We sell parts for 1/8 and 1/10 scale radio-controlled cars, and our customers ask for a low-profile servo for steering and throttle.
It has to replace a standard-size servo in chassis where a full-height one fouls the bodyshell.

1. Mounting: the body drops into a chassis opening of 41.5 x 20.5 mm, notched at the output end for the lead. Four M3 screws hold it, 10 mm apart across and 48 to 49.5 mm apart along.
2. Height: at most 22 mm below the mounting face and 15 mm above it, output included.
3. Output: upright, on the long centre line, 13 mm from the nearer pair of screws. It takes standard arms with a 25-tooth spline of 5.94 mm and an M3 screw.
4. Torque at 7.4 V: 1.67 N m at stall and 0.4 N m lasting. It must stand a short pull of 8 kg on a 20 mm arm.
5. Speed at 7.4 V: 500 degrees a second, or 60 degrees in 0.12 s. Travel is 180 degrees.
6. Accuracy: at most 1 degree of free play at the output. The angle must be known at switch-on, without a search move.
7. Electrical: 6.0 to 7.4 V from the receiver, at most 5 A. Command pulses run from 500 to 2500 microseconds, through a three-way servo plug of 2.54 mm pitch.
8. Mass: at most 50 g with lead and plug.
9. Surroundings: dry, dusty tracks at up to 35 C. No water rating is asked for.
10. Volume and price: 50,000 a year, for the middle of the market.
11. Making: we have turning, milling, gear cutting and assembly. The usual suppliers cover castings, pressings, plastic, rubber and metal-powder moulding, extrusions, sheet work, heat treatment, plating, circuit boards and catalogue parts.

---

## What the arm does to the servo

Stall torque on a 20 mm arm is 1670 / 20 = 83 N, a little over the 8 kg pull (78 N). I size the teeth, bearings and ears for 1.67 N m together with 83 N sideways on the spline, in any direction. The lasting 0.4 N m sets the heat.

## Fitting a motor under 37 mm

The brief allows 22 + 15 = 37 mm in all. A brushed iron-core motor, 17 mm across and 12 long, stalls at 4.2 A and 11.8 mN m and runs free at 24,000 rpm. With about 0.12 ohm of lead and bridge, it gives 11 mN m.

| Choice | Taken | Rejected | Why |
|---|---|---|---|
| Motor | upright, 12 mm high | lying, 17 mm high | lying lifts the gears by 5 mm: 37.8 mm in all, over the limit |
| Gearing | four spur stages | three | three need about 5.9 each; 59 teeth on a 10-tooth pinion, module 0.3, measure 18.1 mm, and the room is 17.1 |
| Lower output bearing | partly inside the output gear's toothed rim | wholly under the wheel | saves 1.7 mm of height |
| Angle | potentiometer on the output | pulse counter on the motor | a counter must search at switch-on |
| Middle of the case | aluminium | ABS | at 1.9 W, 1.45 mm of ABS round the can (640 mm²) holds back over 20 K |

The body is 40.8 x 20.2 mm. The ears' undersides lie 19.5 mm above the base and the spline ends at 32.8.

## 202 to 1 on two pins

Torque needs at least 1.67 / (0.011 x 0.76) = 200 to 1, taking 0.76 as the efficiency of the greased train. Speed allows at most 144,000 / 500 = 288. I take 202, which leaves speed in hand for starting and braking.

The first and third gears share a centre pin, 10.2 mm from the output. The second gear stands over the motor, 8.4 mm further on. All three small stages have that same 8.4 mm centre distance.

| Stage | Teeth | Module, mm | Face, mm | Tooth force at stall, losses included | Root stress, F / (face x module x 0.3) |
|---|---|---|---|---|---|
| 1 | 10 / 46 | 0.3 | 0.9 | 7 N | 90 MPa |
| 2 | 11 / 45 | 0.3 | 1.2 | 26 N | 240 MPa |
| 3 | 12 / 44 | 0.3 | 2.0 | 92 N | 510 MPa |
| 4 | 13 / 38 | 0.4 | 3.4 | 220 N | 540 MPa |

Brass does for stage 1; the others need case-hardened steel. The output wheel is 15.7 mm across and leaves about 1 mm of end wall. Two more teeth would take 0.4 mm of that.

The second wheel is shaped like a hat. It sits over a hood that covers the motor pinion and holds the second pin, so motor and pin can share an axis.

## Holding the output against the arm

The output turns in two ball bearings whose middles are 7.15 mm apart. The wheel's push (220 / cos 20° = 234 N) acts 1.5 mm above the lower one, and the arm's 83 N acts 4.45 mm above the upper one. At worst they carry about 185 and 235 N. An MR106ZZ and a 618/5 are rated at 218 and 282 N static.

The lower bearing sits on a hollow post of the gear deck, and the potentiometer's shaft rises through it. The post, 4.99 mm outside and 2.8 inside, sees 235 N x 1.7 mm / 11 mm³ = 36 MPa. That is too near the strength of ABS, so the deck is glass-filled nylon. The spline's core, 5.3 mm round a 3 mm thread, sees 64 MPa in torsion.

A pull across the case acts 11.3 mm above the ears' undersides and loads each of the two screws on the far side with 83 x 11.3 / 20 = 47 N. At the ear's root, 4 mm away, half the ear's width (10.1 x 2.4 mm) sees about 20 MPa.

## One clamped stack

Four 2 x 22 screws run from below through the bottom cover, sleeve and deck into the top cover. The top cover's skirt stands 0.15 mm clear of the sleeve, so the screws' pull goes through the deck. Two dowels, in a hole and a slot, line up the cover's pin seats with the deck.

| Piece | Material | Process | What that asks of the shape |
|---|---|---|---|
| Top and bottom covers | ABS | injection moulded | draft, cored bosses |
| Gear deck | PA6-GF30 | injection moulded | screw holes open to the corners, where 0.5 mm of wall would be left |
| Sleeve | aluminium 6063-T6 | extruded, sawn, milled, anodised | constant section; screw channels open inward |
| Motor pinion, first wheel | brass C360 | turned, hobbed, wheel broached | teeth that run right through |
| Second and third wheels, three pinions | 16MnCr5 | turned, hobbed, wheels broached, case-hardened | separate wheel and pinion, so the hob can run out |
| Output gear | 16MnCr5 | metal injection moulded, tapped, hobbed, hardened, ground, nickel plated | spline and blind flatted socket come from the mould |
| Pins | 100Cr6 | cut from wire, hardened, ground | plain cylinders |
| Pin bushes | brass C360 | turned, knurled, reamed | a press fit in plastic |
| Grommet | NBR | compression moulded | slot formed by a loose blade |
| Board | FR4 | etched, placed, reflowed | flat, notched round the screw bosses |
| Label, insulator; pad | PET; foam | die cut | flat |

Motor, potentiometer, bearings, shims, screws and plug are bought.

## Heat and wiring

Holding 0.4 N m takes about 1 A, and 1 A² x 1.88 ohm = 1.9 W. The sleeve's pocket clears the can by 0.05 mm a side and carries this heat outward. Over 5000 mm² of case at 12 W/m² K, that is a rise of 31 K, to 66 C on a 35 C day. Warm copper has more resistance, which makes it 2.2 W and about 72 C. Continuous motion at this torque makes an estimated 3.3 W, which is too much in still air. A thermistor beside the can cuts the drive back from 70 C.

Reversing the drive at full speed would draw nearly 2 x 7.4 / 1.88 = 7.9 A for an instant, and the receiver allows 5. So the controller must first short the motor (this rule isn't in the model yet), whose current then runs round through the bridge and not through the lead. It may reverse the drive only when the potentiometer shows less than a tenth of full speed. The motor then still makes 0.7 V, and the lead carries (7.4 + 0.7) / 1.88 = 4.3 A.

The board lies under the motor and is soldered to its tags. Three thin wires reach the potentiometer. The three-wire lead leaves through a squeezed grommet at the output end.

## Building and opening it

1. Press the motor pinion on its shaft, the other pinions into their wheels, the second pin into the deck's hood, and the bushes and bearings into their seats.
2. Slide the first gear under the deck's hood and press the centre pin through it.
3. Screw motor and potentiometer under the deck, and lower it into the sleeve.
4. Solder the wires, then the board to the motor, and seat the grommet.
5. Grease and stack the second gear, the output gear and the third gear, with shims picked for end play.
6. Fit the covers, drive the screws, calibrate, and stick on the label.

For service, the four screws free the top cover, and the third, output and second gears lift out. The first gear stays behind its pressed pin.

## Check against the brief

| Need | Verdict |
|---|---|
| 1 Mounting | met: 0.35 mm free at each end and 0.15 at each side; the lead's tail, 6.8 mm wide, needs the notch. The 4.7 mm holes on 48.8 x 10 take M3 over the whole range |
| 2 Height | met: 19.5 mm below, 13.3 above |
| 3 Output | met: 13.1 mm from the screws; 25 teeth, 5.94 mm, M3 |
| 4 Stall 1.67 N m | to be tested: 0.011 x 202 x 0.76 = 1.69, only 1 % over, on an estimated efficiency. The motor must give more torque per ampere at the same resistance |
| 4 Lasting 0.4 N m | not shown when held: about 72 C, over the cut-back at 70, which the stronger motor must bring down. Continuous motion in still air will be cut back: a miss that needs a fan's air over the case, unless the buyer needs holding only |
| 4 Pull of 8 kg | met by calculation; the bearings have a margin of about 1.2 |
| 5 Speed, travel | speed to be tested: 713 degrees a second free, less starting and braking, and a shorted motor brakes more slowly than a reversed one; travel met, set by the controller |
| 6 Play | to be tested: the teeth alone give 0.34 degrees, and about 0.9 is estimated with the bores, whose tolerances must still be added up |
| 6 Angle at switch-on | met over the potentiometer's 330 degrees; if the output is turned by hand into the gap beyond, the controller doesn't drive. A stop between output gear and top cover must bar that gap |
| 7 Electrical | pulses and plug met; 6.0 V met, 2.7 V above the 3.3 V rail; current met by calculation at stall, at most 4.2 A, but in a hard reversal (4.3 A) only once the controller shorts the motor first. The measured peak must stay within 5 A |
| 8 Mass | not shown: 42.5 g nominal, but 45 to 48 g by adding up the parts. Lead, motor and loaded board must be weighed |
| 9 Dust, 35 C | dust to be tested; 35 C is open with the lasting torque |
| 10 Volume, price | processes suit 50,000 a year; not costed yet, and costing must precede release |
| 11 Making | met but for grinding and broaching, which need a supplier |

Weak spots I accept: the short bearing spread, and a seam that is open to water. The thin torque margin stays open. There is no mechanical stop yet, and the output holds only while powered.

design.py (build123d, millimetres) builds the pieces and their assembly, and ends with product, the parts list, where each made piece names the folder of its shop programs. Its other words: bodies: what moves as one, the first standing still; joins: how the copies of a body hold; joints: a tree, each at 0 in the pose drawn; couples: gears, screws, belts and cables; cables: drawn only; order: each copy with the way it comes from, and how far; show: about six seconds of the product at work; stands: false if it is held, hung or bolted down; mounted: what a wall, door or bench holds; yearly: how many are made in a year; spec: the ratings, loads, sizes and flows of such a product; drives: what moves each axis; tools: tool points with their payload. Part 1 of 2:

FILE: design.py
"""DS-low-profile servo: a brushed motor turns a 25-tooth spline through four spur stages, and a potentiometer reads it back."""
from collections import namedtuple
from functools import cache
from math import acos, atan2, ceil, cos, degrees, pi, radians, sin, tan

from build123d import *


# ---- Case. Its four pieces share one origin, under the middle of the base.
LENGTH, WIDTH, CORNER_R = 40.8, 20.2, 0.8
SLEEVE_Z0, SLEEVE_Z1, SEAM = 2.9, 15.7, 0.15  # the top cover's skirt stands clear of the sleeve, so that all the screws' pull clamps the deck
DRAFT, SKIN_DRAFT, EDGE_R, ROOT_R, LEAD_IN, PLAY = 0.6, 0.8, 0.3, 0.35, 0.3, 0.05
OUTPUT_X = -11.3
SCREW_X, SCREW_Y, SCREW_HOLE = 17.7, 7.4, 2.2  # four case screws, driven from below
SCREW_D, SCREW_LENGTH, SCREW_HEAD_D, SCREW_HEAD_H = 2, 22, 3.4, 1

# ---- Top cover
COVER_Z0 = SLEEVE_Z1 + SEAM
EAR_SPAN, EAR_Z0, EAR_Z1, EAR_R, EAR_ROOT_R, EAR_EDGE_R = 56, 19.5, 21.9, 2, 0.5, 0.15
EAR_HOLES, EAR_HOLE_D, EAR_SLOT, EAR_THROAT_R = (48.8, 10), 4.7, 3, 1  # standard-size servo mount, 48 to 49.5 by 10
RIB_WIDTH, RIB_Z, RIB_KNEE_X, RIB_TOE_X = 1.8, 22.7, 21.5, 23.8
SHOULDER_Z, CROWN_X, CROWN_Z, CROWN_R, SHOULDER_CORNER_R = 25.6, -8.5, 27.4, 30, 0.4
ROOF_X0, ROOF_X1, ROOF_WIDTH, ROOF_SIDE_LEAN = -17.5, 12.9, 17.4, 6
ROOF_Z, ROOF_FALL = 28.5, 0.9  # height at the spline, degrees of fall toward the motor
SHORT_RAMP, LONG_RAMP, RAMP_R, TOE_R = 58, 32, 2, 3
PAD_X0, PAD_X1, PAD_WIDTH, PAD_R, PAD_H = -17, 1.9, 15.2, 6.2, 0.15
BOSS_D, BOSS_Z, SHAFT_HOLE = 10, 29, 6.5
LABEL_X, LABEL_SIZE, LABEL_R, LABEL_T = 7.1, (9, 15.2), 0.5, 0.1
SKIRT, LEDGE, ROOF_WALL, INNER_R = 1.1, 0.45, 1.15, 1.5  # walls; the ledge bears on the deck all round
POST_R, PILOT_D, PILOT_Z = 1.8, 1.6, 24.2  # corner posts for the case screws
SOCKET_Z0, SOCKET_Z1, SOCKET_BOSS_D, WEB, WEB_PITCH = 24.95, 27.25, 8.8, 1.1, 3.6  # seats of the pin bushes; twin webs brace the centre one, which takes 180 N at stall

# ---- Sleeve, inside
SLEEVE_WALL, RING_WALL, PORT_D, PORT_WALL, PORT_MOUTH = 1.45, 1.2, 2.4, 1, 1.6
POCKET_D, POCKET_MOUTH, RECESS_DEPTH, BREAK, DIE_R = 17.1, 10, 0.7, 0.1, 0.4
RECESS_SIZE = (LENGTH - 2 * (SKIRT - PLAY), WIDTH - 2 * (SKIRT - PLAY))  # 0.1 of play round the deck
GATE_RELIEF, GATE_RELIEF_WIDTH = 0.4, 6  # in the recess's end wall, for the vestige of the deck's gate
MOUTH_ANGLE = 30  # of the lead-ins to machined bores and recesses

# ---- Bottom cover, inside and underside
FLOOR, BASE_WALL, BASE_DRAFT = 1, 1.45, 1.5
SEAT_Z, SEAT_D, SEAT_BOSS_R = 1.5, 3.6, 2.6
LIP, LIP_Z, LIP_PLAY = 0.9, 3.9, 0.15

# ---- Gear deck
DECK_Z0 = SLEEVE_Z1 - RECESS_DEPTH
DECK_Z1, DECK_SCREW_HOLE, NEST_Z, WHEEL_ROOM = 16.6, 2.1, 16.2, 0.25  # the nest centres the first wheel until its pin is in
DOWELS, DOWEL_D, DOWEL_H, DOWEL_PRESS, DOWEL_SLOT, DOWEL_BOSS_R = [(-5.5, 7.95), (17.5, 0)], 1.6, 1.8, 0.02, 0.3, 1.75  # into a hole and a slot of the top cover
HOOD_BORE, HOOD_D, HOOD_CEILING, HOOD_ROOF, HOOD_MOUTH = 4.3, 6, 17.85, 0.8, 0.9
HOOD_NECK_D, HOOD_Z = 3.9, 20.6
POST_SHOULDER_D, POST_BORE = 6.8, 2.8
POST_PAD_D, POST_PAD_T = 14, 0.8  # spreads the post's load, and seats the potentiometer
POT_Z = DECK_Z0 - POST_PAD_T
MOTOR_SEAT_Z, MOTOR_SEAT_D = 16, 3.5
PILLAR_X, PILLAR_Y, PILLAR_SIZE = -6.2, 7.7, (2.2, 1.7)  # two pillars clock the board and set its height

# ---- Gear train, 202 to 1: 20 degree involutes, pinions shifted out and wheels in
# All teeth, bores, pins and washers, and the open lower bearing, are greased at assembly.
GREASE = "lithium grease with MoS2, NLGI 2, 0.4 g"
Gear = namedtuple("Gear", "module teeth shift")
MOTOR_PINION, FIRST_WHEEL = Gear(0.3, 10, 0.4), Gear(0.3, 46, -0.4)
FIRST_PINION, SECOND_WHEEL = Gear(0.3, 11, 0.4), Gear(0.3, 45, -0.4)
SECOND_PINION, THIRD_WHEEL = Gear(0.3, 12, 0.4), Gear(0.3, 44, -0.4)
THIRD_PINION, OUTPUT_WHEEL = Gear(0.4, 13, 0.4), Gear(0.4, 38, -0.4)
PRESSURE_ANGLE, BACKLASH, TOOTH_CHAMFER = 20, 0.015, 0.1  # backlash of each gear; teeth and bores leave 0.9 degrees at the spline
CENTRE_X = OUTPUT_X + OUTPUT_WHEEL.module * (OUTPUT_WHEEL.teeth + THIRD_PINION.teeth) / 2
MOTOR_X = CENTRE_X + THIRD_WHEEL.module * (THIRD_WHEEL.teeth + SECOND_PINION.teeth) / 2  # the second pin stands over the motor
# Both pins are pressed in at the foot. The gears and the cover bushes have 0.03 of play on them, so that the hardened gears run free with their wheels pressed on.
BORE, PIN_D, PIN_PRESS, PIN_TOP, PIN_CHAMFER = 2, 1.97, 0.02, 27, 0.25
MOTOR_PINION_Z, MOTOR_PINION_H, MESH_LEAD = 15.75, 1.9, 0.3  # the pinion's teeth are pointed, to find the first wheel's gaps
FIRST_Z, FIRST_FACE, FIRST_H = 16.4, 0.9, 2.4
SECOND_Z, SECOND_FACE, HAT_D, HAT_H, HAT_BORE, HAT_DEPTH = 17.55, 1.2, 8.4, 4.85, 6.5, 3.25
THIRD_FACE, GEARS_TOP = 2, 24.65
SHIM_D, SHIM_T, FLOAT = 3, 0.15, 0.025  # one between the first and third gears, and one on top of each pin's gears, picked in steps of 0.05 for 0.1 of end play
THIRD_Z = FIRST_Z + FIRST_H + SHIM_T + 2 * FLOAT
# A pinion's teeth are turned down to stubs, which are pressed into the wheel's broached hole
Pinion = namedtuple("Pinion", "gear length stub_d stub_length")
FIRST = Pinion(FIRST_PINION, FIRST_H, 3.6, FIRST_FACE)
SECOND = Pinion(SECOND_PINION, GEARS_TOP - HOOD_Z - PLAY, 3.9, SECOND_Z + HAT_H - HOOD_Z - PLAY)
THIRD = Pinion(THIRD_PINION, GEARS_TOP - THIRD_Z, 5.6, THIRD_FACE)
STUB_PRESS = 0.02
BUSH_D, BUSH_PRESS, BUSH_HUB_D = 6, 0.05, 3.2  # the body is knurled, to hold in plastic; it presses the top cover with 16 MPa at stall
DECK_BUSH_H, COVER_BUSH_H = FIRST_Z - FLOAT - DECK_Z0, SOCKET_Z1 - GEARS_TOP - SHIM_T - 2 * FLOAT

# ---- Output gear and its bearings
SPLINE_TEETH, SPLINE_D, SPLINE_ROOT_D, SPLINE_LAND = 25, 5.94, 5.3, 0.14  # 25T standard servo spline
SPLINE_Z1, SPLINE_CHAMFER, RUN_OUT_Z, RUN_OUT = 32.8, 0.45, 28.9, 0.9
ARM_THREAD, ARM_PITCH, ARM_THREAD_DEPTH, ARM_DRILL_DEPTH, ARM_SINK_D = 3, 0.5, 5, 6.6, 3.4  # M3 for the arm screw
Bearing = namedtuple("Bearing", "bore outside width ring z")
# MR106ZZ and open 618/5: at stall, with the arm's pull, they carry 182 and 234 N of their static 218 and 282 N
UPPER, LOWER = Bearing(6, 10, 3, 0.55, 24.85), Bearing(5, 11, 3, 0.9, 17.7)
RELIEF, COVER_PRESS, HUB_PRESS, POST_SLIP = 0.2, 0.06, 0.01, 0.01  # the hub's seat is an N6 fit; shoulders trap both bearings
JOURNAL_D, END_PLAY = 5.985, 0.05  # the upper bearing slides on with the cover, over the nickel
OUTPUT_SHIM_D, OUTPUT_SHIM_T = 7, 0.2  # under the lower bearing, picked from 0.05 to 0.35 for the end play
OUTPUT_Z, OUTPUT_FACE, HUB_D, COLLAR_D = THIRD_Z, 3.4, 12.8, 6.5
DISH_D0, DISH_D1, DISH_DEPTH = 7, 11.6, 0.5
KEY_Z, KEY_RIB_R, KEY_RIB_PITCH, KEY_BITE = 23.8, 0.25, 1.1, 0.04  # flatted socket for the potentiometer, and its four ribs

# ---- Motor, potentiometer and board
MOTOR_D, MOTOR_H, MOTOR_BOSS_D, MOTOR_BOSS_H, MOTOR_SHAFT_D = 17, 12, 5, 0.6, 1.5
KNURL_RIDGES, KNURL_D, KNURL_ROOT_D, KNURL_LAND = 10, 1.52, 1.36, 0.06  # straight knurl on the shaft's end: its narrow crests cut into the pinion's bore, and don't stretch it
MOTOR_SCREW_Y, MOTOR_SCREW_D, MOTOR_SCREW_LENGTH, MOTOR_THREAD_DEPTH = 5.5, 1.6, 3, 2.55
ARMATURE_D, ARMATURE_Z1, ARMATURE_H, COMMUTATOR_D = 11.5, -3.1, 6, 3.2
TAG_Y, TAG_SIZE, TAG_LENGTH, TAG_HOLE = 5.5, (1.2, 0.3), 1.5, 1.5
POT_SIZE, POT_H, POT_LUG_Y, POT_LUG_D, POT_LUG_T = (9.6, 9), 4.5, 6.4, 3.4, 1
POT_SHAFT_D, POT_FLATS, POT_SHAFT_Z, POT_COLLAR_D, POT_COLLAR_H = 2.5, 1.6, 23.4, 4, 0.5
POT_SCREW_D, POT_SCREW_LENGTH, POT_PILOT = 1.7, 5, 1.4
POT_TAG_X, POT_TAG_PITCH, POT_TAG_DROP = -5.4, 2, 0.6
FILM_X, FILM_SIZE, FILM_R, FILM_T = 1.4, (5.6, 11.4), 1, 0.1
FOAM_SIZE, FOAM_R, FOAM_T = (5, 14), 1, 1.2  # squeezed by a quarter
BOARD_Z, BOARD_T, BOARD_X0, BOARD_X1, BOARD_WIDTH, BOARD_NOTCH = 1.9, 0.8, -17.5, 14.6, 15, (-14.6, 4.3)  # 0.9 of room for the joints under it, 0.3 to the motor
BOARD_TOP = BOARD_Z + BOARD_T
LEAD_PAD_X, LEAD_PAD_PITCH, LEAD_HOLE_D = -15.8, 1.9, 0.9
POT_HOLE_X, POT_HOLE_D = -13.8, 0.7

# ---- Lead, grommet and plug
WIRE_D, POT_WIRE_D, POT_WIRE_R, POT_LOOP_X = 1.25, 0.6, 1.9, -9
LEAD_BEND_R, COIL_R, COIL_TURNS, COIL_Y = 4, 6.3, 3.5, 31  # 270 mm of lead
LEAD_Z = BOARD_TOP + WIRE_D / 2
NECK_SIZE, COLLAR, COLLAR_T, TAIL_LENGTH = (5.8, 2.9), 0.5, 0.7, 2.2
NECK_SQUEEZE, LEAD_SLOT = 0.4, (3.55, 1.05)  # the case squeezes the neck by 12 %, and the slot the lead by 16 %
PLUG_SIZE, PLUG_PITCH = (14, 7.9, 2.6), 2.54  # JR-type three-way servo plug

ON_BASE = (Align.CENTER, Align.CENTER, Align.MIN)
SCREWS = [(sx * SCREW_X, sy * SCREW_Y) for sx in (-1, 1) for sy in (-1, 1)]
ROOF = Plane(origin=(OUTPUT_X, 0, ROOF_Z)).rotated((0, ROOF_FALL, 0))


def slope(angle):
    return tan(radians(angle))


def mouth(d, depth=LEAD_IN):
    """The diameter at which the lead-in to a machined bore begins."""
    return d + 2 * depth * slope(MOUTH_ANGLE)


def polar(r, angle):
    return r * cos(angle), r * sin(angle)


def level(z):
    return Plane.XY.offset(z)


def edges_at(shape, z):
    return shape.edges().filter_by(lambda e: abs(e.bounding_box().min.Z - z) + abs(e.bounding_box().max.Z - z) < 1e-4)


def turned(profile):
    """The solid that an outline of (diameter, z) points sweeps about the z axis."""
    with BuildPart(mode=Mode.PRIVATE) as body:
        with BuildSketch(Plane.XZ):
            Polygon(*[(d / 2, z) for d, z in profile], align=None)
        revolve(axis=Axis.Z)
    return body.part


def drafted(sketch, z0, z1, angle):
    """A prism from z0 to z1 whose walls lean in by angle."""
    with BuildPart(mode=Mode.PRIVATE) as prism:
        with BuildSketch(level(z0)):
            add(sketch)
        extrude(amount=z1 - z0)
        draft([f for f in prism.faces() if abs(f.normal_at().Z) < 0.1], level(z0), angle if z1 > z0 else -angle)
    return prism.part


# ================================================================ Case
def shoulder_line(drop=0.0):
    """Side outline of all that lies over the arched shoulder."""
    end = LENGTH / 2 + PLAY
    with BuildSketch(mode=Mode.PRIVATE) as over:
        with BuildLine():
            FilletPolyline((-end, SHOULDER_Z - drop), (CROWN_X, CROWN_Z - drop), (end, SHOULDER_Z - drop), radius=CROWN_R - drop)
            Polyline((end, SHOULDER_Z - drop), (end, SPLINE_Z1), (-end, SPLINE_Z1), (-end, SHOULDER_Z - drop))
        make_face()
    return over.sketch


def roof_block(wall=0.0):
    """The raised roof with its two ramps; with a wall, the room under it."""
    foot = SHOULDER_Z - 0.6 - 2 * wall
    x0, x1 = ROOF_X0 + wall * slope(SHORT_RAMP / 2), ROOF_X1 - wall * slope(LONG_RAMP / 2)
    z0, z1 = (ROOF_Z - wall - (x - OUTPUT_X) * slope(ROOF_FALL) for x in (x0, x1))
    half = [ROOF_WIDTH / 2 - wall + (ROOF_Z - z) * slope(ROOF_SIDE_LEAN) for z in (foot, BOSS_Z)]
    with BuildPart(mode=Mode.PRIVATE) as block:
        with BuildSketch(Plane.XZ) as side:
            Polygon((x0 - (z0 - foot) / slope(SHORT_RAMP), foot), (x1 + (z1 - foot) / slope(LONG_RAMP), foot), (x1, z1), (x0, z0), align=None)
            fillet(side.vertices().sort_by(Axis.Y)[-2], RAMP_R - wall)
        extrude(amount=WIDTH / 2, both=True)
        with BuildSketch(Plane.YZ):
            Polygon((-half[0], foot), (half[0], foot), (half[1], BOSS_Z), (-half[1], BOSS_Z), align=None)
        extrude(amount=LENGTH, both=True, mode=Mode.INTERSECT)
        if not wall:
            fillet([e for e in block.edges() if e.center().Z > foot + 0.1 and (abs(e.center().Y) > 1 or e.center().X < 0)], EDGE_R)
    return block.part


def corner_blocks(radius):
    """Four blocks that tie the screws' bosses into the corners of the case."""
    with BuildSketch(mode=Mode.PRIVATE) as blocks:
        with GridLocations(2 * (SCREW_X + radius), 2 * (SCREW_Y + radius), 2, 2):
            RectangleRounded(4 * radius, 4 * radius, radius)
    return blocks.sketch


def between_corners(length, width, radius):
    """A room's plan, less the four corner blocks, with its inside corners rounded."""
    with BuildSketch(mode=Mode.PRIVATE) as plan:
        Rectangle(length, width)
        add(corner_blocks(radius), mode=Mode.SUBTRACT)
        fillet([v for v in plan.vertices() if length / 2 - abs(v.X) < PLAY or width / 2 - abs(v.Y) < PLAY], ROOT_R + 0.15)
    return plan.sketch


def gear_room():
    """The hollow of the top cover, round its posts, bearing seat, bosses and webs."""
    wall = SKIRT + LEDGE
    with BuildSketch(mode=Mode.PRIVATE) as plan:
        add(between_corners(LENGTH - 2 * wall, WIDTH - 2 * wall, POST_R))
        for spot, toward_wall, slot in zip(DOWELS, (90, 0), (0, DOWEL_SLOT)):
            with Locations(Location(spot, toward_wall) * Pos(DOWEL_BOSS_R - slot / 2, 0)):
                SlotCenterToCenter(2 * DOWEL_BOSS_R, 2 * DOWEL_BOSS_R, mode=Mode.SUBTRACT)
    with BuildPart(mode=Mode.PRIVATE) as room:
        add(drafted(plan.sketch, DECK_Z1, ROOF_Z, DRAFT))
        with Locations((OUTPUT_X, 0, SLEEVE_Z1)):
            r = tip_d(OUTPUT_WHEEL) / 2 + RELIEF
            Cone(r + PLAY, r, OUTPUT_Z + OUTPUT_FACE + 2 * RELIEF - SLEEVE_Z1, align=ON_BASE)
        with BuildPart(mode=Mode.SUBTRACT):
            with BuildSketch(Plane.XZ):
                add(shoulder_line(ROOF_WALL))
            extrude(amount=WIDTH, both=True)
            add(roof_block(ROOF_WALL), mode=Mode.SUBTRACT)
        for x, r in ((OUTPUT_X, UPPER.outside / 2 + ROOF_WALL), (CENTRE_X, SOCKET_BOSS_D / 2), (MOTOR_X, SOCKET_BOSS_D / 2)):
            with Locations((x, 0, SOCKET_Z0)):
                Cone(r, r + PLAY, BOSS_Z - SOCKET_Z0, align=ON_BASE, mode=Mode.SUBTRACT)
        with BuildSketch(mode=Mode.PRIVATE) as webs:
            Rectangle(LENGTH, WEB)
            with Locations((OUTPUT_X, 0), (CENTRE_X - WEB_PITCH / 2, 0), (CENTRE_X + WEB_PITCH / 2, 0), (MOTOR_X, 0)):
                Rectangle(WEB, WIDTH)
            with Locations(DOWELS[0]):  # the dowel's boss is joined fully to the web beside it
                Rectangle(CENTRE_X - WEB_PITCH / 2 - DOWELS[0][0], 2 * DOWEL_BOSS_R, align=(Align.MIN, Align.CENTER))
        add(drafted(webs.sketch, SOCKET_Z0 + RELIEF, BOSS_Z, -DRAFT), mode=Mode.SUBTRACT)
    return room.part


def dowel_socket(slot):
    """The top cover's hole for a dowel of the deck; with slot, it is that much longer along x. A narrower hole goes on, to core out the boss."""
    d = DOWEL_D - DOWEL_PRESS
    with BuildPart(mode=Mode.PRIVATE) as socket:
        with BuildSketch(level(DECK_Z1)):
            SlotOverall(d + slot, d) if slot else Circle(d / 2)
        extrude(amount=DOWEL_H + 2 * RELIEF)
        with Locations((0, 0, DECK_Z1)):
            Cone(d / 2 - PLAY, d / 2 - 3 * PLAY, PILOT_Z - DECK_Z1, align=ON_BASE)
    return socket.part


@cache
def make_top_cover():
    end, ear = LENGTH / 2, EAR_SPAN / 2
    lean = lambda z: (z - COVER_Z0) * slope(SKIN_DRAFT)
    with BuildPart() as cover:
        # Skirt and ears. Under the ears the end walls lean the other way, for the core.
        with BuildSketch(Plane.XZ):
            outline = [(end - lean(EAR_Z0), COVER_Z0), (end, EAR_Z0), (ear, EAR_Z0), (ear - lean(EAR_Z1) + lean(EAR_Z0), EAR_Z1),
                       (end - lean(EAR_Z1), EAR_Z1), (end - lean(ROOF_Z), ROOF_Z)]
            Polygon(*outline, *[(-x, z) for x, z in reversed(outline)], align=None)
            add(shoulder_line(), mode=Mode.SUBTRACT)
        extrude(amount=WIDTH, both=True)
        with BuildSketch(Plane.YZ):
            with Locations((0, COVER_Z0)):
                Trapezoid(WIDTH, ROOF_Z - COVER_Z0, 90 - SKIN_DRAFT, align=(Align.CENTER, Align.MIN))
        extrude(amount=EAR_SPAN, both=True, mode=Mode.INTERSECT)
        upright = lambda: cover.edges().filter_by(GeomType.LINE).filter_by(lambda e: abs(e.tangent_at().Z) > 0.9)
        corners = lambda: [e for e in upright() if abs(abs(e.center().X) - end) < 0.3 and abs(e.center().Y) > WIDTH / 2 - 0.3]
        fillet([e for e in upright() if abs(e.center().X) > end + 1], EAR_R)
        fillet([e for e in corners() if e.center().Z < EAR_Z0], CORNER_R)
        fillet([e for e in corners() if e.center().Z > EAR_Z1], SHOULDER_CORNER_R)
        crown = [f for f in cover.faces() if f.center().Z > SHOULDER_Z and f.normal_at().Z > 0.9]
        fillet([e for f in crown for e in f.edges() if abs(e.center().Y) > 1 or abs(e.center().X) > end - 1], EDGE_R)
        # Slotted mounting holes with rounded throats, softened edges, a blend at each ear's root, and a rib on it
        with BuildSketch(level(EAR_Z0)) as slots:
            with GridLocations(*EAR_HOLES, 2, 2):
                Circle(EAR_HOLE_D / 2)
            with GridLocations(EAR_SPAN, EAR_HOLES[1], 2, 2):
                Rectangle(EAR_SPAN - EAR_HOLES[0], EAR_SLOT)
            fillet([v for v in slots.vertices() if EAR_HOLES[0] / 2 < abs(v.X) < ear and abs(abs(abs(v.Y) - EAR_HOLES[1] / 2) - EAR_SLOT / 2) < PLAY], EAR_THROAT_R)
        extrude(amount=EAR_Z1 - EAR_Z0, mode=Mode.SUBTRACT)
        fillet([e for e in edges_at(cover, EAR_Z1) if abs(e.center().X) > end + EAR_ROOT_R], EAR_EDGE_R)
        with BuildSketch(Plane.XZ) as root:
            Polygon((end - SKIRT, EAR_Z0), (end + 1, EAR_Z0), (end + 1, EAR_Z1), (end - lean(EAR_Z1), EAR_Z1), (end - lean(RIB_Z), RIB_Z), (end - SKIRT, RIB_Z), align=None)
            fillet(root.vertices().sort_by_distance((end, EAR_Z1, 0))[0], EAR_ROOT_R)
            mirror(about=Plane.YZ)
        extrude(amount=WIDTH / 2 - lean(RIB_Z) - SHOULDER_CORNER_R - PLAY, both=True)
        with BuildSketch(Plane.XZ) as rib:
            Polygon((end - SKIRT, EAR_Z1), (RIB_TOE_X, EAR_Z1), (RIB_KNEE_X, RIB_Z), (end - SKIRT, RIB_Z), align=None)
            fillet(rib.vertices().sort_by(Axis.X)[-2], RAMP_R)
            mirror(about=Plane.YZ)
        extrude(amount=RIB_WIDTH / 2, both=True)
        # Roof, the blend at the foot of its long ramp, oval pad and the boss round the spline
        add(roof_block())
        ramp = cover.faces().filter_by(GeomType.PLANE).filter_by(lambda f: abs(f.normal_at().X - sin(radians(LONG_RAMP))) < 1e-3)[0]
        toe = ramp.edges().sort_by(Axis.Z)[0]
        with BuildSketch(Plane.XZ) as blend:
            x, _, z = toe.center()
            Polygon((x, z), (x - 1, z + slope(LONG_RAMP)), (x - 1, z - 0.3), (x + 1, z - 0.3), (x + 1, z - (CROWN_Z - SHOULDER_Z) / (end + PLAY - CROWN_X)), align=None)
            fillet(blend.vertices().sort_by_distance((x, z, 0))[0], TOE_R)
        extrude(amount=toe.length / 2 - BREAK, both=True)
        with BuildSketch(ROOF):
            with Locations(((PAD_X0 + PAD_X1) / 2 - OUTPUT_X, 0)):
                RectangleRounded(PAD_X1 - PAD_X0, PAD_WIDTH, PAD_R)
        extrude(amount=PAD_H, dir=(0, 0, 1))
        with BuildSketch(level(ROOF_Z)):
            with Locations((OUTPUT_X, 0)):
                Circle(BOSS_D / 2)
        extrude(amount=BOSS_Z - ROOF_Z, taper=ROOF_SIDE_LEAN)
        fillet(edges_at(cover, BOSS_Z), EDGE_R / 2)
        # Inside: the deck's socket, the gear room, screw pilots, dowel holes and seats
        with BuildSketch(level(COVER_Z0)):
            RectangleRounded(LENGTH - 2 * SKIRT, WIDTH - 2 * SKIRT, INNER_R)
        extrude(amount=DECK_Z1 - COVER_Z0, mode=Mode.SUBTRACT)
        add(gear_room(), mode=Mode.SUBTRACT)
        with Locations(*SCREWS):
            add(turned([(0, DECK_Z1), (DECK_SCREW_HOLE, DECK_Z1), (PILOT_D + 0.06, DECK_Z1 + 0.6), (PILOT_D - 0.06, PILOT_Z), (0, PILOT_Z)]), mode=Mode.SUBTRACT)
        for spot, slot in zip(DOWELS, (0, DOWEL_SLOT)):
            with Locations(spot):
                add(dowel_socket(slot), mode=Mode.SUBTRACT)
        socket = BUSH_D - BUSH_PRESS
        with Locations((CENTRE_X, 0), (MOTOR_X, 0)):
            add(turned([(0, SOCKET_Z0), (socket + 2 * BREAK, SOCKET_Z0), (socket, SOCKET_Z0 + BREAK), (socket, SOCKET_Z1), (0, SOCKET_Z1)]), mode=Mode.SUBTRACT)
        seat, ceiling, free = UPPER.outside - COVER_PRESS, UPPER.z + UPPER.width, UPPER.outside - 2 * UPPER.ring
        with Locations((OUTPUT_X, 0)):
            add(turned([(0, SOCKET_Z0), (seat + LEAD_IN, SOCKET_Z0), (seat, SOCKET_Z0 + LEAD_IN), (seat, ceiling), (free, ceiling), (free, ceiling + BREAK),
                        (SHAFT_HOLE + 2 * LEAD_IN, ceiling + BREAK), (SHAFT_HOLE, ceiling + BREAK + LEAD_IN), (SHAFT_HOLE, BOSS_Z), (0, BOSS_Z)]), mode=Mode.SUBTRACT)
    return cover.part


def sleeve_section(pocket_d=POCKET_D):
    """The extruded section: a curved wall lies close round the motor and takes its heat, and each corner has an open channel for a case screw."""
    with BuildSketch(mode=Mode.PRIVATE) as hollow:
        Rectangle(LENGTH - 2 * SLEEVE_WALL, WIDTH - 2 * SLEEVE_WALL)
        add(corner_blocks(PORT_D / 2 + PORT_WALL), mode=Mode.SUBTRACT)
        with Locations((MOTOR_X, 0)):
            Circle(POCKET_D / 2 + RING_WALL, mode=Mode.SUBTRACT)
            Circle(pocket_d / 2)
        with Locations((MOTOR_X, 0)):
            Rectangle(POCKET_D / 2 + 2 * RING_WALL, POCKET_MOUTH, align=(Align.MIN, Align.CENTER))
        for x, y in SCREWS:
            with Locations(Location((x, y), degrees(atan2(-y / SCREW_Y, -x / SCREW_X)))):
                Circle(PORT_D / 2)
                Rectangle(PORT_D + PORT_WALL, PORT_MOUTH, align=(Align.MIN, Align.CENTER))
        fillet([v for v in hollow.vertices() if abs(v.Y) > WIDTH / 2 - SLEEVE_WALL - PLAY or abs(v.X) > LENGTH / 2 - SLEEVE_WALL - PLAY], DIE_R)
    with BuildSketch(mode=Mode.PRIVATE) as section:
        RectangleRounded(LENGTH, WIDTH, CORNER_R)
        add(hollow.sketch, mode=Mode.SUBTRACT)
    return section.sketch


def make_sleeve():
    with BuildPart() as sleeve:
        with BuildSketch(level(SLEEVE_Z0)):
            add(sleeve_section())
        extrude(amount=SLEEVE_Z1 - SLEEVE_Z0)
        ends = sleeve.faces().filter_by(Plane.XY)
        chamfer([e for face in ends for e in face.outer_wire().edges()], BREAK)
        # Recess for the deck with the relief for its gate, lead-ins to it and to the motor's pocket, and the upper half of the grommet's notch
        with BuildSketch(level(DECK_Z0)):
            RectangleRounded(*RECESS_SIZE, INNER_R)
            with Locations((RECESS_SIZE[0] / 2 + GATE_RELIEF, 0)):
                RectangleRounded(GATE_RELIEF_WIDTH, GATE_RELIEF_WIDTH, INNER_R, align=(Align.MAX, Align.CENTER))
        extrude(amount=RECESS_DEPTH, mode=Mode.SUBTRACT)
        with BuildSketch(level(SLEEVE_Z1 - LEAD_IN)):
            RectangleRounded(*RECESS_SIZE, INNER_R)
        extrude(amount=LEAD_IN, taper=-MOUTH_ANGLE, mode=Mode.SUBTRACT)
        with Locations((MOTOR_X, 0, DECK_Z0 - LEAD_IN)):
            Cone(POCKET_D / 2, mouth(POCKET_D) / 2, LEAD_IN, align=ON_BASE, mode=Mode.SUBTRACT)
        with Locations((-LENGTH / 2, 0, LEAD_Z)):
            Box(3 * SLEEVE_WALL, *NECK_SIZE, mode=Mode.SUBTRACT)
    return sleeve.part


def make_bottom_cover():
    inside = (LENGTH - 2 * BASE_WALL, WIDTH - 2 * BASE_WALL)
    with BuildPart() as cover:
        with BuildSketch(mode=Mode.PRIVATE) as plan:
            RectangleRounded(LENGTH, WIDTH, CORNER_R)
        add(drafted(plan.sketch, SLEEVE_Z0, 0, BASE_DRAFT))
        fillet(edges_at(cover, 0), EDGE_R)
        # Tray between the screw bosses
        add(drafted(between_corners(*inside, SEAT_BOSS_R), SLEEVE_Z0, FLOOR, DRAFT), mode=Mode.SUBTRACT)
        fillet(edges_at(cover, FLOOR), ROOT_R)
        # A lip at each end enters the sleeve between its screw channels; the one at the lead is parted for the grommet
        lip_x, lip_length = LENGTH / 2 - SLEEVE_WALL - LIP_PLAY - LIP / 2, 2 * (SCREW_Y - PORT_D / 2 - PORT_WALL - LIP_PLAY)
        with BuildSketch(mode=Mode.PRIVATE) as gap:
            Rectangle(LENGTH, NECK_SIZE[0] + 2 * (COLLAR + RELIEF), align=(Align.MAX, Align.CENTER))
        with BuildSketch(level(FLOOR)):
            with GridLocations(2 * lip_x + LIP_PLAY + PLAY, 0, 2, 1):
                Rectangle(LIP + LIP_PLAY + PLAY, lip_length)
            add(gap.sketch, mode=Mode.SUBTRACT)
        extrude(amount=SLEEVE_Z0 - FLOOR)
        with BuildSketch(level(SLEEVE_Z0)):
            with GridLocations(2 * lip_x, 0, 2, 1):
                Rectangle(LIP, lip_length)
            add(gap.sketch, mode=Mode.SUBTRACT)
        extrude(amount=LIP_Z - SLEEVE_Z0)
        chamfer(edges_at(cover, LIP_Z), LEAD_IN)
        # Sunk screw seats, and the lower half of the grommet's notch
        with Locations(*SCREWS):
            add(turned([(0, 0), (SEAT_D + PLAY, 0), (SEAT_D, SEAT_Z), (SCREW_HOLE, SEAT_Z), (SCREW_HOLE, SLEEVE_Z0), (0, SLEEVE_Z0)]), mode=Mode.SUBTRACT)
        with Locations((-LENGTH / 2, 0, LEAD_Z)):
            Box(3 * BASE_WALL, *NECK_SIZE, mode=Mode.SUBTRACT)
    return cover.part


def make_gear_deck():
    """Carries motor, potentiometer, board, both pins and the lower bearing. The case screws pass through it and clamp it between sleeve and top cover"""
    size = (LENGTH - 2 * (SKIRT + PLAY), WIDTH - 2 * (SKIRT + PLAY))
    post, post_top, lug_z = LOWER.bore - POST_SLIP, LOWER.z + LOWER.width - RELIEF, POT_Z - POT_H + POT_LUG_T
    shoulder_z, nest_r = LOWER.z - OUTPUT_SHIM_T, tip_d(FIRST_WHEEL) / 2 + WHEEL_ROOM
    with BuildPart() as deck:
        with BuildSketch(level(DECK_Z0)):
            RectangleRounded(*size, INNER_R)
        extrude(amount=DECK_Z1 - DECK_Z0)
        chamfer(edges_at(deck, DECK_Z1), BREAK)
        # The screws' holes open to the corners, where the wall would be too thin to fill
        with BuildSketch(level(DECK_Z0)):
            for x, y in SCREWS:
                with Locations(Location((x, y), degrees(atan2(y / SCREW_Y, x / SCREW_X)))):
                    Circle(DECK_SCREW_HOLE / 2)
                    Rectangle(DECK_SCREW_HOLE, PORT_MOUTH, align=(Align.MIN, Align.CENTER))
        extrude(amount=DECK_Z1 - DECK_Z0, mode=Mode.SUBTRACT)
        with Locations(*DOWELS):
            top = DECK_Z1 + DOWEL_H
            add(turned([(0, DECK_Z1 - BREAK), (DOWEL_D, DECK_Z1 - BREAK), (DOWEL_D, top - LEAD_IN), (DOWEL_D - 2 * LEAD_IN, top), (0, top)]))
        # Nest of the first wheel, and in it the seat of the centre bush
        with Locations((CENTRE_X, 0)):
            socket = BUSH_D - BUSH_PRESS
            add(turned([(0, DECK_Z0), (socket + 2 * BREAK, DECK_Z0), (socket, DECK_Z0 + BREAK), (socket, NEST_Z), (2 * nest_r, NEST_Z), (2 * nest_r + BREAK, DECK_Z1), (0, DECK_Z1)]), mode=Mode.SUBTRACT)
        # Hood over the motor pinion, open toward the first wheel; the second pin is pressed into its neck
        with BuildSketch(level(DECK_Z1)):
            with Locations((MOTOR_X, 0)):
                Circle(HOOD_D / 2)
            with Locations((MOTOR_X - HOOD_MOUTH, 0)):
                Rectangle(HOOD_D, 2 * HOOD_D, align=(Align.MAX, Align.CENTER), mode=Mode.SUBTRACT)
        extrude(amount=HOOD_CEILING + HOOD_ROOF - DECK_Z1, taper=DRAFT)
        with Locations((MOTOR_X, 0)):
            socket = PIN_D - PIN_PRESS
            add(turned([(0, HOOD_CEILING), (HOOD_NECK_D, HOOD_CEILING), (HOOD_NECK_D - PLAY, HOOD_Z), (socket + LEAD_IN, HOOD_Z), (socket, HOOD_Z - LEAD_IN),
                        (socket, HOOD_CEILING + HOOD_ROOF), (0, HOOD_CEILING + HOOD_ROOF)]))
            add(hood_room(), mode=Mode.SUBTRACT)
        # Hollow post for the lower bearing, on its pad; its shoulder has a flat toward the first wheel
        with BuildSketch(level(DECK_Z1)):
            with Locations((OUTPUT_X, 0)):
                Circle(POST_SHOULDER_D / 2)
            with Locations((CENTRE_X - nest_r - PLAY, 0)):
                Rectangle(POST_SHOULDER_D, POST_SHOULDER_D, align=(Align.MIN, Align.CENTER), mode=Mode.SUBTRACT)
        extrude(amount=shoulder_z - DECK_Z1)
        with Locations((OUTPUT_X, 0)):
            add(turned([(0, POT_Z), (POST_PAD_D - POST_PAD_T, POT_Z), (POST_PAD_D, DECK_Z0), (0, DECK_Z0)]))
            add(turned([(0, shoulder_z), (post, shoulder_z), (post, post_top - LEAD_IN), (post - LEAD_IN, post_top), (0, post_top)]))
            add(turned([(0, POT_Z), (POT_COLLAR_D + PLAY, POT_Z), (POT_COLLAR_D + PLAY, POT_Z + POT_COLLAR_H + PLAY), (POST_BORE + 0.1, POT_Z + POT_COLLAR_H + LEAD_IN),
                        (POST_BORE, post_top), (0, post_top)]), mode=Mode.SUBTRACT)
        # Two bosses for the potentiometer's screws
        with Locations((OUTPUT_X, -POT_LUG_Y), (OUTPUT_X, POT_LUG_Y)):
            pilot_z = lug_z - POT_LUG_T + POT_SCREW_LENGTH + 0.6
            add(turned([(0, lug_z), (POT_LUG_D, lug_z), (POT_LUG_D + 0.1, DECK_Z0), (0, DECK_Z0)]))
            add(turned([(0, lug_z), (POT_PILOT + LEAD_IN, lug_z), (POT_PILOT, lug_z + LEAD_IN), (POT_PILOT - PLAY, pilot_z), (0, pilot_z)]), mode=Mode.SUBTRACT)
        # Two pillars, whose fingers take the board's edges between them and whose shoulders it is soldered against
        with BuildSketch(mode=Mode.PRIVATE) as section:
            Rectangle(*PILLAR_SIZE)
        pillar = drafted(section.sketch, DECK_Z0, BOARD_Z - LEAD_IN, DRAFT)
        with Locations((PILLAR_X, -PILLAR_Y), (PILLAR_X, PILLAR_Y)):
            add(pillar)
        with BuildSketch(Plane.YZ.offset(PILLAR_X)):
            y = BOARD_WIDTH / 2 + PLAY
            side = [(y, BOARD_TOP), (y, BOARD_Z + LEAD_IN), (y + LEAD_IN, BOARD_Z - LEAD_IN)]
            Polygon(*side, *[(-u, z) for u, z in reversed(side)], align=None)
        extrude(amount=PILLAR_SIZE[0], both=True, mode=Mode.SUBTRACT)
        # Sunk seats for the motor screws
        with Locations((MOTOR_X, -MOTOR_SCREW_Y), (MOTOR_X, MOTOR_SCREW_Y)):
            hole = MOTOR_SCREW_D + 2 * BREAK
            add(turned([(0, DECK_Z0), (hole, DECK_Z0), (hole, MOTOR_SEAT_Z), (MOTOR_SEAT_D, MOTOR_SEAT_Z), (MOTOR_SEAT_D + BREAK, DECK_Z1), (0, DECK_Z1)]), mode=Mode.SUBTRACT)
    return deck.part


def hood_room():
    """Pilot for the motor's boss, and the room of its pinion."""
    pilot, step = MOTOR_BOSS_D + PLAY, DECK_Z0 + MOTOR_BOSS_H + PLAY
    return turned([(0, DECK_Z0), (pilot + LEAD_IN, DECK_Z0), (pilot, DECK_Z0 + LEAD_IN), (pilot, step), (HOOD_BORE + 0.1, step), (HOOD_BORE, HOOD_CEILING), (0, HOOD_CEILING)])


def make_label():
    """Self-adhesive film on the roof."""
    with BuildPart() as label:
        with BuildSketch():
            RectangleRounded(*LABEL_SIZE, LABEL_R)
        extrude(amount=LABEL_T)
    return label.part


# ================================================================ Gears
def tip_d(gear):
    return gear.module * (gear.teeth + 2 + 2 * gear.shift)


def root_d(gear):
    return gear.module * (gear.teeth - 2.5 + 2 * gear.shift)


def tooth_gaps(gear):
    """The gaps between involute teeth; one tooth lies on +x."""
    angle, pitch = radians(PRESSURE_ANGLE), pi / gear.teeth
    base, root, tip = gear.module * gear.teeth / 2 * cos(angle), root_d(gear) / 2, tip_d(gear) / 2 + 0.01
    involute = lambda a: tan(a) - a
    half_tooth = lambda r: (pi / 2 + 2 * gear.shift * tan(angle) - BACKLASH / gear.module) / gear.teeth + involute(angle) - involute(acos(min(1, base / r)))
    start = max(base, root)
    flank = [polar(r, pitch - half_tooth(r)) for r in (start + (tip - start) * k / 4 for k in range(5))]
    foot = polar(root, pitch - half_tooth(start))
    with BuildSketch(mode=Mode.PRIVATE) as gap:
        with BuildLine():
            Spline(*flank)
            if base > root:
                Line(foot, flank[0])
            Line(flank[-1], (tip + gear.module, 0))
            mirror(about=Plane.XZ)
            ThreePointArc(foot, (root, 0), (foot[0], -foot[1]))
        make_face()
    with BuildSketch(mode=Mode.PRIVATE) as gaps:
        with PolarLocations(0, gear.teeth, start_angle=degrees(pitch)):
            add(gap.sketch)
    return gaps.sketch


def toothed(profile, gear, z0, z1):
    """A turned blank with teeth cut from z0 to z1."""
    with BuildPart(mode=Mode.PRIVATE) as body:
        add(turned(profile))
        with BuildSketch(level(z0)):
            add(tooth_gaps(gear))
        extrude(amount=z1 - z0, mode=Mode.SUBTRACT)
    return body.part


def pilot_d(pinion):
    """The stock drill just over the pinion's root."""
    return ceil(root_d(pinion.gear) * 20 + 0.1) / 20


def stub_hole(pinion):
    """The broached hole that a pinion's stub teeth are pressed into: tight on their tips, and without play on their flanks."""
    with BuildSketch(mode=Mode.PRIVATE) as hole:
        Circle((pinion.stub_d - STUB_PRESS) / 2)
        add(tooth_gaps(pinion.gear), mode=Mode.SUBTRACT)
        Circle(pilot_d(pinion) / 2)
    return hole.sketch


def pinion_profile(pinion):
    """From the stub end, at z = 0, to the free end."""
    tip, c = tip_d(pinion.gear), TOOTH_CHAMFER
    return [(mouth(pinion.stub_d, -LEAD_IN), 0), (pinion.stub_d, LEAD_IN), (pinion.stub_d, pinion.stub_length), (tip, pinion.stub_length), (tip, pinion.length - c), (tip - 2 * c, pinion.length)]


def bore_profile(d, length, lead=LEAD_IN):
    """A bore with a lead-in at each end, from its top down to z = 0."""
    return [(mouth(d, lead), length), (d, length - lead), (d, lead), (mouth(d, lead), 0)]


def steel_pinion(pinion):
    with BuildPart() as part:
        add(toothed([*pinion_profile(pinion), *bore_profile(BORE, pinion.length)], pinion.gear, 0, pinion.length))
    return part.part


def wheel(gear, face, pinion, profile=None):
    profile = profile or [(0, 0), (tip_d(gear), 0), (tip_d(gear), face), (0, face)]
    with BuildPart() as part:
        add(toothed(profile, gear, 0, face))
        with BuildSketch():
            add(stub_hole(pinion))
        extrude(amount=max(z for _, z in profile), mode=Mode.SUBTRACT)
    return part.part


def motor_pinion_profile():
    tip = tip_d(MOTOR_PINION)
    return [(tip, 0), (tip, MOTOR_PINION_H - MESH_LEAD), (root_d(MOTOR_PINION) + 2 * TOOTH_CHAMFER, MOTOR_PINION_H)]


def make_motor_pinion():
    bore = [(MOTOR_SHAFT_D, MOTOR_PINION_H), (MOTOR_SHAFT_D, LEAD_IN), (mouth(MOTOR_SHAFT_D), 0)]
    with BuildPart() as pinion:
        add(toothed([*motor_pinion_profile(), *bore], MOTOR_PINION, 0, MOTOR_PINION_H))
    return pinion.part


def make_first_wheel():
    return wheel(FIRST_WHEEL, FIRST_FACE, FIRST)


def make_first_pinion():
    return steel_pinion(FIRST)


def hat_profile():
    tip = tip_d(SECOND_WHEEL)
    return [(tip, 0), (tip, SECOND_FACE), (HAT_D, SECOND_FACE), (HAT_D, HAT_H - LEAD_IN), (HAT_D - 2 * LEAD_IN, HAT_H)]


def make_second_wheel():
    """Shaped like a hat, to sit over the deck's hood."""
    return wheel(SECOND_WHEEL, SECOND_FACE, SECOND, [(HAT_BORE, 0), *hat_profile(), (0, HAT_H), (0, HAT_DEPTH), (HAT_BORE, HAT_DEPTH)])


def make_second_pinion():
    return steel_pinion(SECOND)


def make_third_wheel():
    return wheel(THIRD_WHEEL, THIRD_FACE, THIRD)


def make_third_pinion():
    return steel_pinion(THIRD)


def flatted(d, across):
    with BuildSketch(mode=Mode.PRIVATE) as key:
        Circle(d / 2)
        Rectangle(d + 1, across, mode=Mode.INTERSECT)
    return key.sketch


def output_blank(stock=0.0):
    """The output gear before hobbing and tapping, with grinding stock on both bearing seats. Its origin is the case's, moved to its axis."""
    tip, top, floor = tip_d(OUTPUT_WHEEL), OUTPUT_Z + OUTPUT_FACE, LOWER.z + LOWER.width
    seat, free, journal = LOWER.outside - HUB_PRESS - 2 * stock, LOWER.outside - 2 * LOWER.ring, JOURNAL_D + 2 * stock
    with BuildPart(mode=Mode.PRIVATE) as gear:
        add(turned([(0, floor + RELIEF), (free, floor + RELIEF), (free, floor), (seat, floor), (seat, LOWER.z + LEAD_IN), (seat + LEAD_IN, LOWER.z),
                    (HUB_D - PLAY, LOWER.z), (HUB_D, OUTPUT_Z), (tip, OUTPUT_Z), (tip, top), (DISH_D1 + 1, top), (DISH_D1, top - DISH_DEPTH), (DISH_D0, top - DISH_DEPTH),
                    (COLLAR_D, top), (COLLAR_D - PLAY, UPPER.z - END_PLAY), (journal, UPPER.z - END_PLAY), (journal, UPPER.z + UPPER.width), (SPLINE_D, UPPER.z + UPPER.width + LEAD_IN),
                    (SPLINE_D, SPLINE_Z1 - SPLINE_CHAMFER), (SPLINE_D - 2 * SPLINE_CHAMFER, SPLINE_Z1), (0, SPLINE_Z1)]))
        # Vee grooves of the spline, which run out toward the roof
        pitch, land = pi / SPLINE_TEETH, SPLINE_LAND / SPLINE_D
        with BuildPart(mode=Mode.SUBTRACT):
            with BuildSketch(level(RUN_OUT_Z)):
                with PolarLocations(0, SPLINE_TEETH):
                    Polygon(polar(SPLINE_ROOT_D / 2, land / 2), polar(SPLINE_ROOT_D / 2, -land / 2), polar(SPLINE_D / 2, land - pitch), (SPLINE_D, 0), polar(SPLINE_D / 2, pitch - land), align=None)
            extrude(amount=SPLINE_Z1 - RUN_OUT_Z)
            add(turned([(0, RUN_OUT_Z), (SPLINE_D + PLAY, RUN_OUT_Z), (SPLINE_ROOT_D - PLAY, RUN_OUT_Z + RUN_OUT), (0, RUN_OUT_Z + RUN_OUT)]), mode=Mode.SUBTRACT)
        # Flatted socket that turns the potentiometer; its ribs bite into the plastic shaft, so that no angle is lost
        with BuildSketch(level(floor + RELIEF)):
            add(flatted(POT_SHAFT_D + 2 * PLAY, POT_FLATS + 2 * PLAY))
            with GridLocations(KEY_RIB_PITCH, POT_FLATS + 2 * (KEY_RIB_R - KEY_BITE), 2, 2):
                Circle(KEY_RIB_R, mode=Mode.SUBTRACT)
        extrude(amount=KEY_Z - floor - RELIEF, mode=Mode.SUBTRACT)
    return gear.part


def make_output_gear():
    core, thread_end, drill_end = ARM_THREAD - ARM_PITCH, SPLINE_Z1 - ARM_THREAD_DEPTH, SPLINE_Z1 - ARM_DRILL_DEPTH
    with BuildPart() as gear:
        add(output_blank())
        with BuildSketch(level(OUTPUT_Z)):
            add(tooth_gaps(OUTPUT_WHEEL))
        extrude(amount=OUTPUT_FACE, mode=Mode.SUBTRACT)
        add(turned([(0, SPLINE_Z1), (0, drill_end - core / 2 / slope(59)), (core, drill_end), (core, thread_end), (ARM_THREAD, thread_end),
                    (ARM_THREAD, SPLINE_Z1 - (ARM_SINK_D - ARM_THREAD) / 2), (ARM_SINK_D, SPLINE_Z1)]), mode=Mode.SUBTRACT)
    return gear.part


CENTRE_PIN_H, SECOND_PIN_H = PIN_TOP - DECK_Z0, PIN_TOP - HOOD_CEILING - HOOD_ROOF


def gear_pin(length):
    with BuildPart() as pin:
        Cylinder(PIN_D / 2, length, align=ON_BASE)
        chamfer(pin.edges().filter_by(GeomType.CIRCLE), PIN_CHAMFER)
    return pin.part


def make_centre_pin():
    return gear_pin(CENTRE_PIN_H)


def make_second_pin():
    return gear_pin(SECOND_PIN_H)


def deck_bush_profile():
    """From its underside, at z = 0, to the hub that the first pinion runs on."""
    body = NEST_Z - DECK_Z0
    return [(BUSH_D, 0), (BUSH_D, body - RELIEF), (mouth(BUSH_D, -RELIEF), body), (BUSH_HUB_D + 1, body), (BUSH_HUB_D, DECK_BUSH_H)]


def make_deck_bush():
    """Pressed flush from below, where the motor's face and the sleeve's ring back it; the centre pin is pressed into it."""
    bore = PIN_D - PIN_PRESS
    with BuildPart() as bush:
        add(turned([(bore, 0), *deck_bush_profile(), *bore_profile(bore, DECK_BUSH_H, RELIEF)[:2]]))
    return bush.part


def cover_bush_profile():
    """From the end that bottoms in the cover, at z = 0, to the thrust face."""
    return [(mouth(BUSH_D, -LEAD_IN), 0), (BUSH_D, LEAD_IN), (BUSH_D, COVER_BUSH_H)]


def make_cover_bush():
    with BuildPart() as bush:
        add(turned([(BORE, 0), *cover_bush_profile(), *bore_profile(BORE, COVER_BUSH_H)[:2]]))
    return bush.part


# ================================================================ Electrics
LEAD_HOLES = [(LEAD_PAD_X, k * LEAD_PAD_PITCH) for k in (-1, 0, 1)]
POT_HOLES = [(POT_HOLE_X, k * POT_TAG_PITCH) for k in (-1, 0, 1)]
TAG_HOLES = [(MOTOR_X, -TAG_Y), (MOTOR_X, TAG_Y)]


def board_outline():
    """Notched round the screw bosses, and pierced for the motor's rear boss."""
    (x, y), half = BOARD_NOTCH, BOARD_WIDTH / 2
    side = [(BOARD_X0, -y), (x, -y), (x, -half), (BOARD_X1, -half)]
    with BuildSketch(mode=Mode.PRIVATE) as outline:
        Polygon(*side, *[(u, -v) for u, v in reversed(side)], align=None)
        fillet(outline.vertices(), 1)
        with Locations((MOTOR_X, 0)):
            Circle(MOTOR_BOSS_D / 2 + 0.25, mode=Mode.SUBTRACT)
    return outline.sketch

def make_board():
    """Regulator, controller and MOSFET bridge; it lies between the deck's pillars, and is soldered to the motor's tags. Its origin lies over the case's"""
    with BuildPart() as board:
        with BuildSketch():
            add(board_outline())
            for holes, d in ((TAG_HOLES, TAG_HOLE), (LEAD_HOLES, LEAD_HOLE_D), (POT_HOLES, POT_HOLE_D)):
                with Locations(*holes):
                    Circle(d / 2, mode=Mode.SUBTRACT)
        extrude(amount=BOARD_T)
    return board.part


def make_insulator():
    """Adhesive film on the board, where the rim of the motor's can crosses the copper of both motor phases"""
    with BuildPart() as film:
        with BuildSketch():
            RectangleRounded(*FILM_SIZE, FILM_R)
        extrude(amount=FILM_T)
    return film.part


def make_board_pad():
    """Self-adhesive foam in the bottom cover, which keeps the board against the deck's pillars"""
    with BuildPart() as pad:
        with BuildSketch():
            RectangleRounded(*FOAM_SIZE, FOAM_R)
        extrude(amount=FOAM_T)
    return pad.part


def make_grommet():
    """Grips the lead, and is squeezed at its neck between sleeve and bottom cover. The lead runs along x"""
    width, height = NECK_SIZE
    with BuildPart() as grommet:
        with BuildSketch(Plane.YZ):
            Rectangle(width, height + NECK_SQUEEZE)
        extrude(amount=BASE_WALL + PLAY)
        with BuildSketch(Plane.YZ.offset(BASE_WALL + PLAY)):
            RectangleRounded(width + 2 * COLLAR, height + 2 * COLLAR, COLLAR)
        extrude(amount=COLLAR_T)
        with BuildSketch(Plane.YZ):
            RectangleRounded(width + 2 * COLLAR, height + 2 * COLLAR, 2 * COLLAR)
        extrude(amount=-TAIL_LENGTH, taper=8)
        with BuildSketch(Plane.YZ):
            SlotOverall(*LEAD_SLOT)
        extrude(amount=TAIL_LENGTH + 1, both=True, mode=Mode.SUBTRACT)
    return grommet.part


# ================================================================ Bought parts
def make_motor():
    """Can, magnets and brush cap of the 17 x 12 iron-core motor; its face is at z = 0."""
    with BuildPart() as motor:
        with Locations((0, 0, -MOTOR_H)):
            Cylinder(MOTOR_D / 2, MOTOR_H, align=ON_BASE)
        chamfer(motor.edges().filter_by(GeomType.CIRCLE), LEAD_IN)
        with Locations((0, 0, -MOTOR_H / 2)):
            Cylinder(MOTOR_BOSS_D / 2, MOTOR_H + 2 * MOTOR_BOSS_H)
        with Locations((0, 0, -MOTOR_H)):
            Cylinder(MOTOR_SHAFT_D / 2 + 0.02, 2 * MOTOR_H, align=ON_BASE, mode=Mode.SUBTRACT)
        with Locations((0, 0, 1 - MOTOR_H)):
            Cylinder(ARMATURE_D / 2 + 0.25, MOTOR_H - 1 + ARMATURE_Z1 + 0.3, align=ON_BASE, mode=Mode.SUBTRACT)
        with BuildSketch(level(-MOTOR_H)):
            with Locations((0, -TAG_Y), (0, TAG_Y)):
                Rectangle(*TAG_SIZE)
        extrude(amount=-TAG_LENGTH)
        with BuildSketch():
            with Locations((0, -MOTOR_SCREW_Y), (0, MOTOR_SCREW_Y)):
                Circle(MOTOR_SCREW_D / 2)
        extrude(amount=-MOTOR_THREAD_DEPTH, mode=Mode.SUBTRACT)
    return motor.part


def make_rotor():
    """Knurled shaft, three-pole armature and commutator."""
    with BuildPart() as rotor:
        with Locations((0, 0, PLAY - MOTOR_H)):
            Cylinder(MOTOR_SHAFT_D / 2, MOTOR_H - PLAY + MOTOR_PINION_Z + MOTOR_PINION_H - DECK_Z0, align=ON_BASE)
        chamfer(rotor.edges().filter_by(GeomType.CIRCLE), 0.1)
        with BuildSketch(level(MOTOR_PINION_Z - DECK_Z0)):
            Circle(KNURL_D / 2)
        extrude(amount=MOTOR_PINION_H - LEAD_IN)
        with BuildSketch(level(MOTOR_PINION_Z - DECK_Z0)):
            half = pi / KNURL_RIDGES - KNURL_LAND / KNURL_D
            with PolarLocations(0, KNURL_RIDGES):
                Polygon((KNURL_ROOT_D / 2, 0), polar(KNURL_D / 2, -half), (KNURL_D, 0), polar(KNURL_D / 2, half), align=None)
        extrude(amount=MOTOR_PINION_H, mode=Mode.SUBTRACT)
        with BuildSketch(level(ARMATURE_Z1)):
            Circle(ARMATURE_D / 2)
            with PolarLocations(ARMATURE_D / 2, 3):
                Rectangle(ARMATURE_D / 2, 1.2, mode=Mode.SUBTRACT)
        extrude(amount=-ARMATURE_H)
        with Locations((0, 0, 1 + PLAY - MOTOR_H)):
            Cylinder(COMMUTATOR_D / 2, ARMATURE_H, align=ON_BASE)
    return rotor.part


def make_potentiometer():
    """Body with two lugs and three tags; its face is at z = 0."""
    with BuildPart() as pot:
        with BuildSketch():
            RectangleRounded(*POT_SIZE, 1)
        extrude(amount=-POT_H)
        Cylinder(POT_COLLAR_D / 2, POT_COLLAR_H, align=ON_BASE)
        with BuildSketch(level(-POT_H)):
            SlotCenterToCenter(2 * POT_LUG_Y, POT_LUG_D, rotation=90)
            with Locations((0, -POT_LUG_Y), (0, POT_LUG_Y)):
                Circle(POT_SCREW_D / 2 + 0.1, mode=Mode.SUBTRACT)
        extrude(amount=POT_LUG_T)
        with Locations((0, 0, POT_LUG_T - POT_H)):
            Cylinder(POT_SHAFT_D / 2 + 0.02, 2 * POT_H, align=ON_BASE, mode=Mode.SUBTRACT)
        with Locations(*[(POT_TAG_X + 0.2, k * POT_TAG_PITCH, -POT_H + POT_TAG_DROP) for k in (-1, 0, 1)]):
            Box(1.4, 1, TAG_SIZE[1], align=ON_BASE)
    return pot.part


def make_potentiometer_shaft():
    flats_z, foot = LOWER.z + LOWER.width - RELIEF - POT_Z, POT_LUG_T - POT_H + PLAY
    with BuildPart() as shaft:
        with Locations((0, 0, foot)):
            Cylinder(POT_SHAFT_D / 2, flats_z - foot, align=ON_BASE)
        with BuildSketch(level(flats_z)):
            add(flatted(POT_SHAFT_D, POT_FLATS))
        extrude(amount=POT_SHAFT_Z - POT_Z - flats_z)
        chamfer(edges_at(shaft, POT_SHAFT_Z - POT_Z), LEAD_IN)
    return shaft.part


def ring(bore, outside, width):
    with BuildPart() as part:
        Cylinder(outside / 2, width, align=ON_BASE)
        Cylinder(bore / 2, width, align=ON_BASE, mode=Mode.SUBTRACT)
    return part.part


def inner_ring(bearing):
    return ring(bearing.bore, bearing.bore + 2 * bearing.ring, bearing.width)


def outer_ring(bearing):
    """One solid with the balls and their cage or shields, which lie a little below its faces"""
    inside, land = bearing.bore + 2 * bearing.ring + 0.06, bearing.outside - 2 * bearing.ring
    half = [(inside, 0.1), (land, 0.1), (land, 0), (bearing.outside - 0.2, 0), (bearing.outside, 0.1)]
    return turned(half + [(d, bearing.width - z) for d, z in reversed(half)])


def pan_screw(d, length, head_d, head_h, point):
    """Cross-recessed pan head; the face under the head is at z = 0."""
    with BuildPart() as screw:
        Cylinder(head_d / 2, head_h, align=ON_BASE)
        fillet(edges_at(screw, head_h), head_h / 2)
        add(turned([(0, 0), (0, -length), (d - 0.8 * point, -length), (d, point - length), (d, 0)]))
        with BuildSketch(level(head_h)):
            Rectangle(d, d / 4)
            Rectangle(d / 4, d)
        extrude(amount=-0.7 * head_h, mode=Mode.SUBTRACT)
    return screw.part


def make_plug():
    """Three sockets; the wires enter at x = 0, and two bevels key it."""
    length, width, height = PLUG_SIZE
    with BuildPart() as plug:
        Box(length, width, height, align=(Align.MIN, Align.CENTER, Align.CENTER))
        chamfer(plug.edges().filter_by(Axis.X).group_by(Axis.Z)[-1], 0.6)
        for x, size in ((0, WIRE_D + 0.15), (length, 1)):
            with Locations(*[(x, k * PLUG_PITCH, 0) for k in (-1, 0, 1)]):
                Box(6, size, size, mode=Mode.SUBTRACT)
    return plug.part


# ================================================================ Placing
def meshed(angle, gear, mate, toward):
    """The angle at which mate meshes with gear, which stands at angle; mate lies in the direction toward."""
    phase = (toward - angle) * gear.teeth / 360
    return (toward + 180 - (0.5 - phase) * 360 / mate.teeth) % (360 / mate.teeth)


THIRD_ANGLE = meshed(0, OUTPUT_WHEEL, THIRD_PINION, 0)
SECOND_ANGLE = meshed(THIRD_ANGLE, THIRD_WHEEL, SECOND_PINION, 0)
FIRST_ANGLE = meshed(SECOND_ANGLE, SECOND_WHEEL, FIRST_PINION, 180)
MOTOR_ANGLE = meshed(FIRST_ANGLE, FIRST_WHEEL, MOTOR_PINION, 0)


def on_axis(x, z, angle=0.0, upside_down=False):
    return Pos(x, 0, z) * Rot(0, 0, angle) * Rot(180 * upside_down, 0, 0)


PLUG_AT = (-LENGTH / 2 - 0.4 - PLUG_SIZE[0], 10.4, PLUG_SIZE[1] / 2)  # where the wires enter; the plug stands on its edge behind the case


def lead_wire(k, colour):
    """Wire k of the flat lead (-1, 0 or 1): from its pad through the grommet, up and over the plug, into a coil, and out to its socket."""
    out, across, r, side = (-1, 0, 0), (0, 1, 0), LEAD_BEND_R, k * WIRE_D
    exit_x, floor = -LENGTH / 2 - TAIL_LENGTH, 1.5 * WIRE_D - side
    way = [((LEAD_PAD_X, k * LEAD_PAD_PITCH, LEAD_Z), out), ((-LENGTH / 2 + BASE_WALL + COLLAR_T, side, LEAD_Z), out), ((exit_x, side, LEAD_Z), out),
           ((exit_x - r, side + WIRE_D / 3, LEAD_Z + r), (0, 0.2, 1)), ((exit_x - r, r + WIRE_D, LEAD_Z + 2 * r + WIRE_D - side), across)]
    outer_r = COIL_R + COIL_TURNS * (WIRE_D + PLAY)
    centre_x = PLUG_AT[0] - r + outer_r
    for step in range(round(8 * COIL_TURNS) + 1):
        angle, rise = step * pi / 4, 3.2 * WIRE_D * (1 + cos(min(step / 6, 1) * pi)) / 2
        x, y = polar(COIL_R + step / 8 * (WIRE_D + PLAY), angle)
        way.append(((centre_x + x, COIL_Y + y, floor + rise), (-sin(angle), cos(angle), -0.2 * sin(min(step / 6, 1) * pi))))
    socket_z = PLUG_AT[2] - k * PLUG_PITCH
    way += [((PLUG_AT[0] - r, PLUG_AT[1] + r, socket_z), (0, -1, 0)), ((*PLUG_AT[:2], socket_z), (1, 0, 0)), ((PLUG_AT[0] + 2, PLUG_AT[1], socket_z), (1, 0, 0))]
    return {"d": WIRE_D, "finish": f"{colour} plastic", "through": [["case", point, heading] for point, heading in way]}
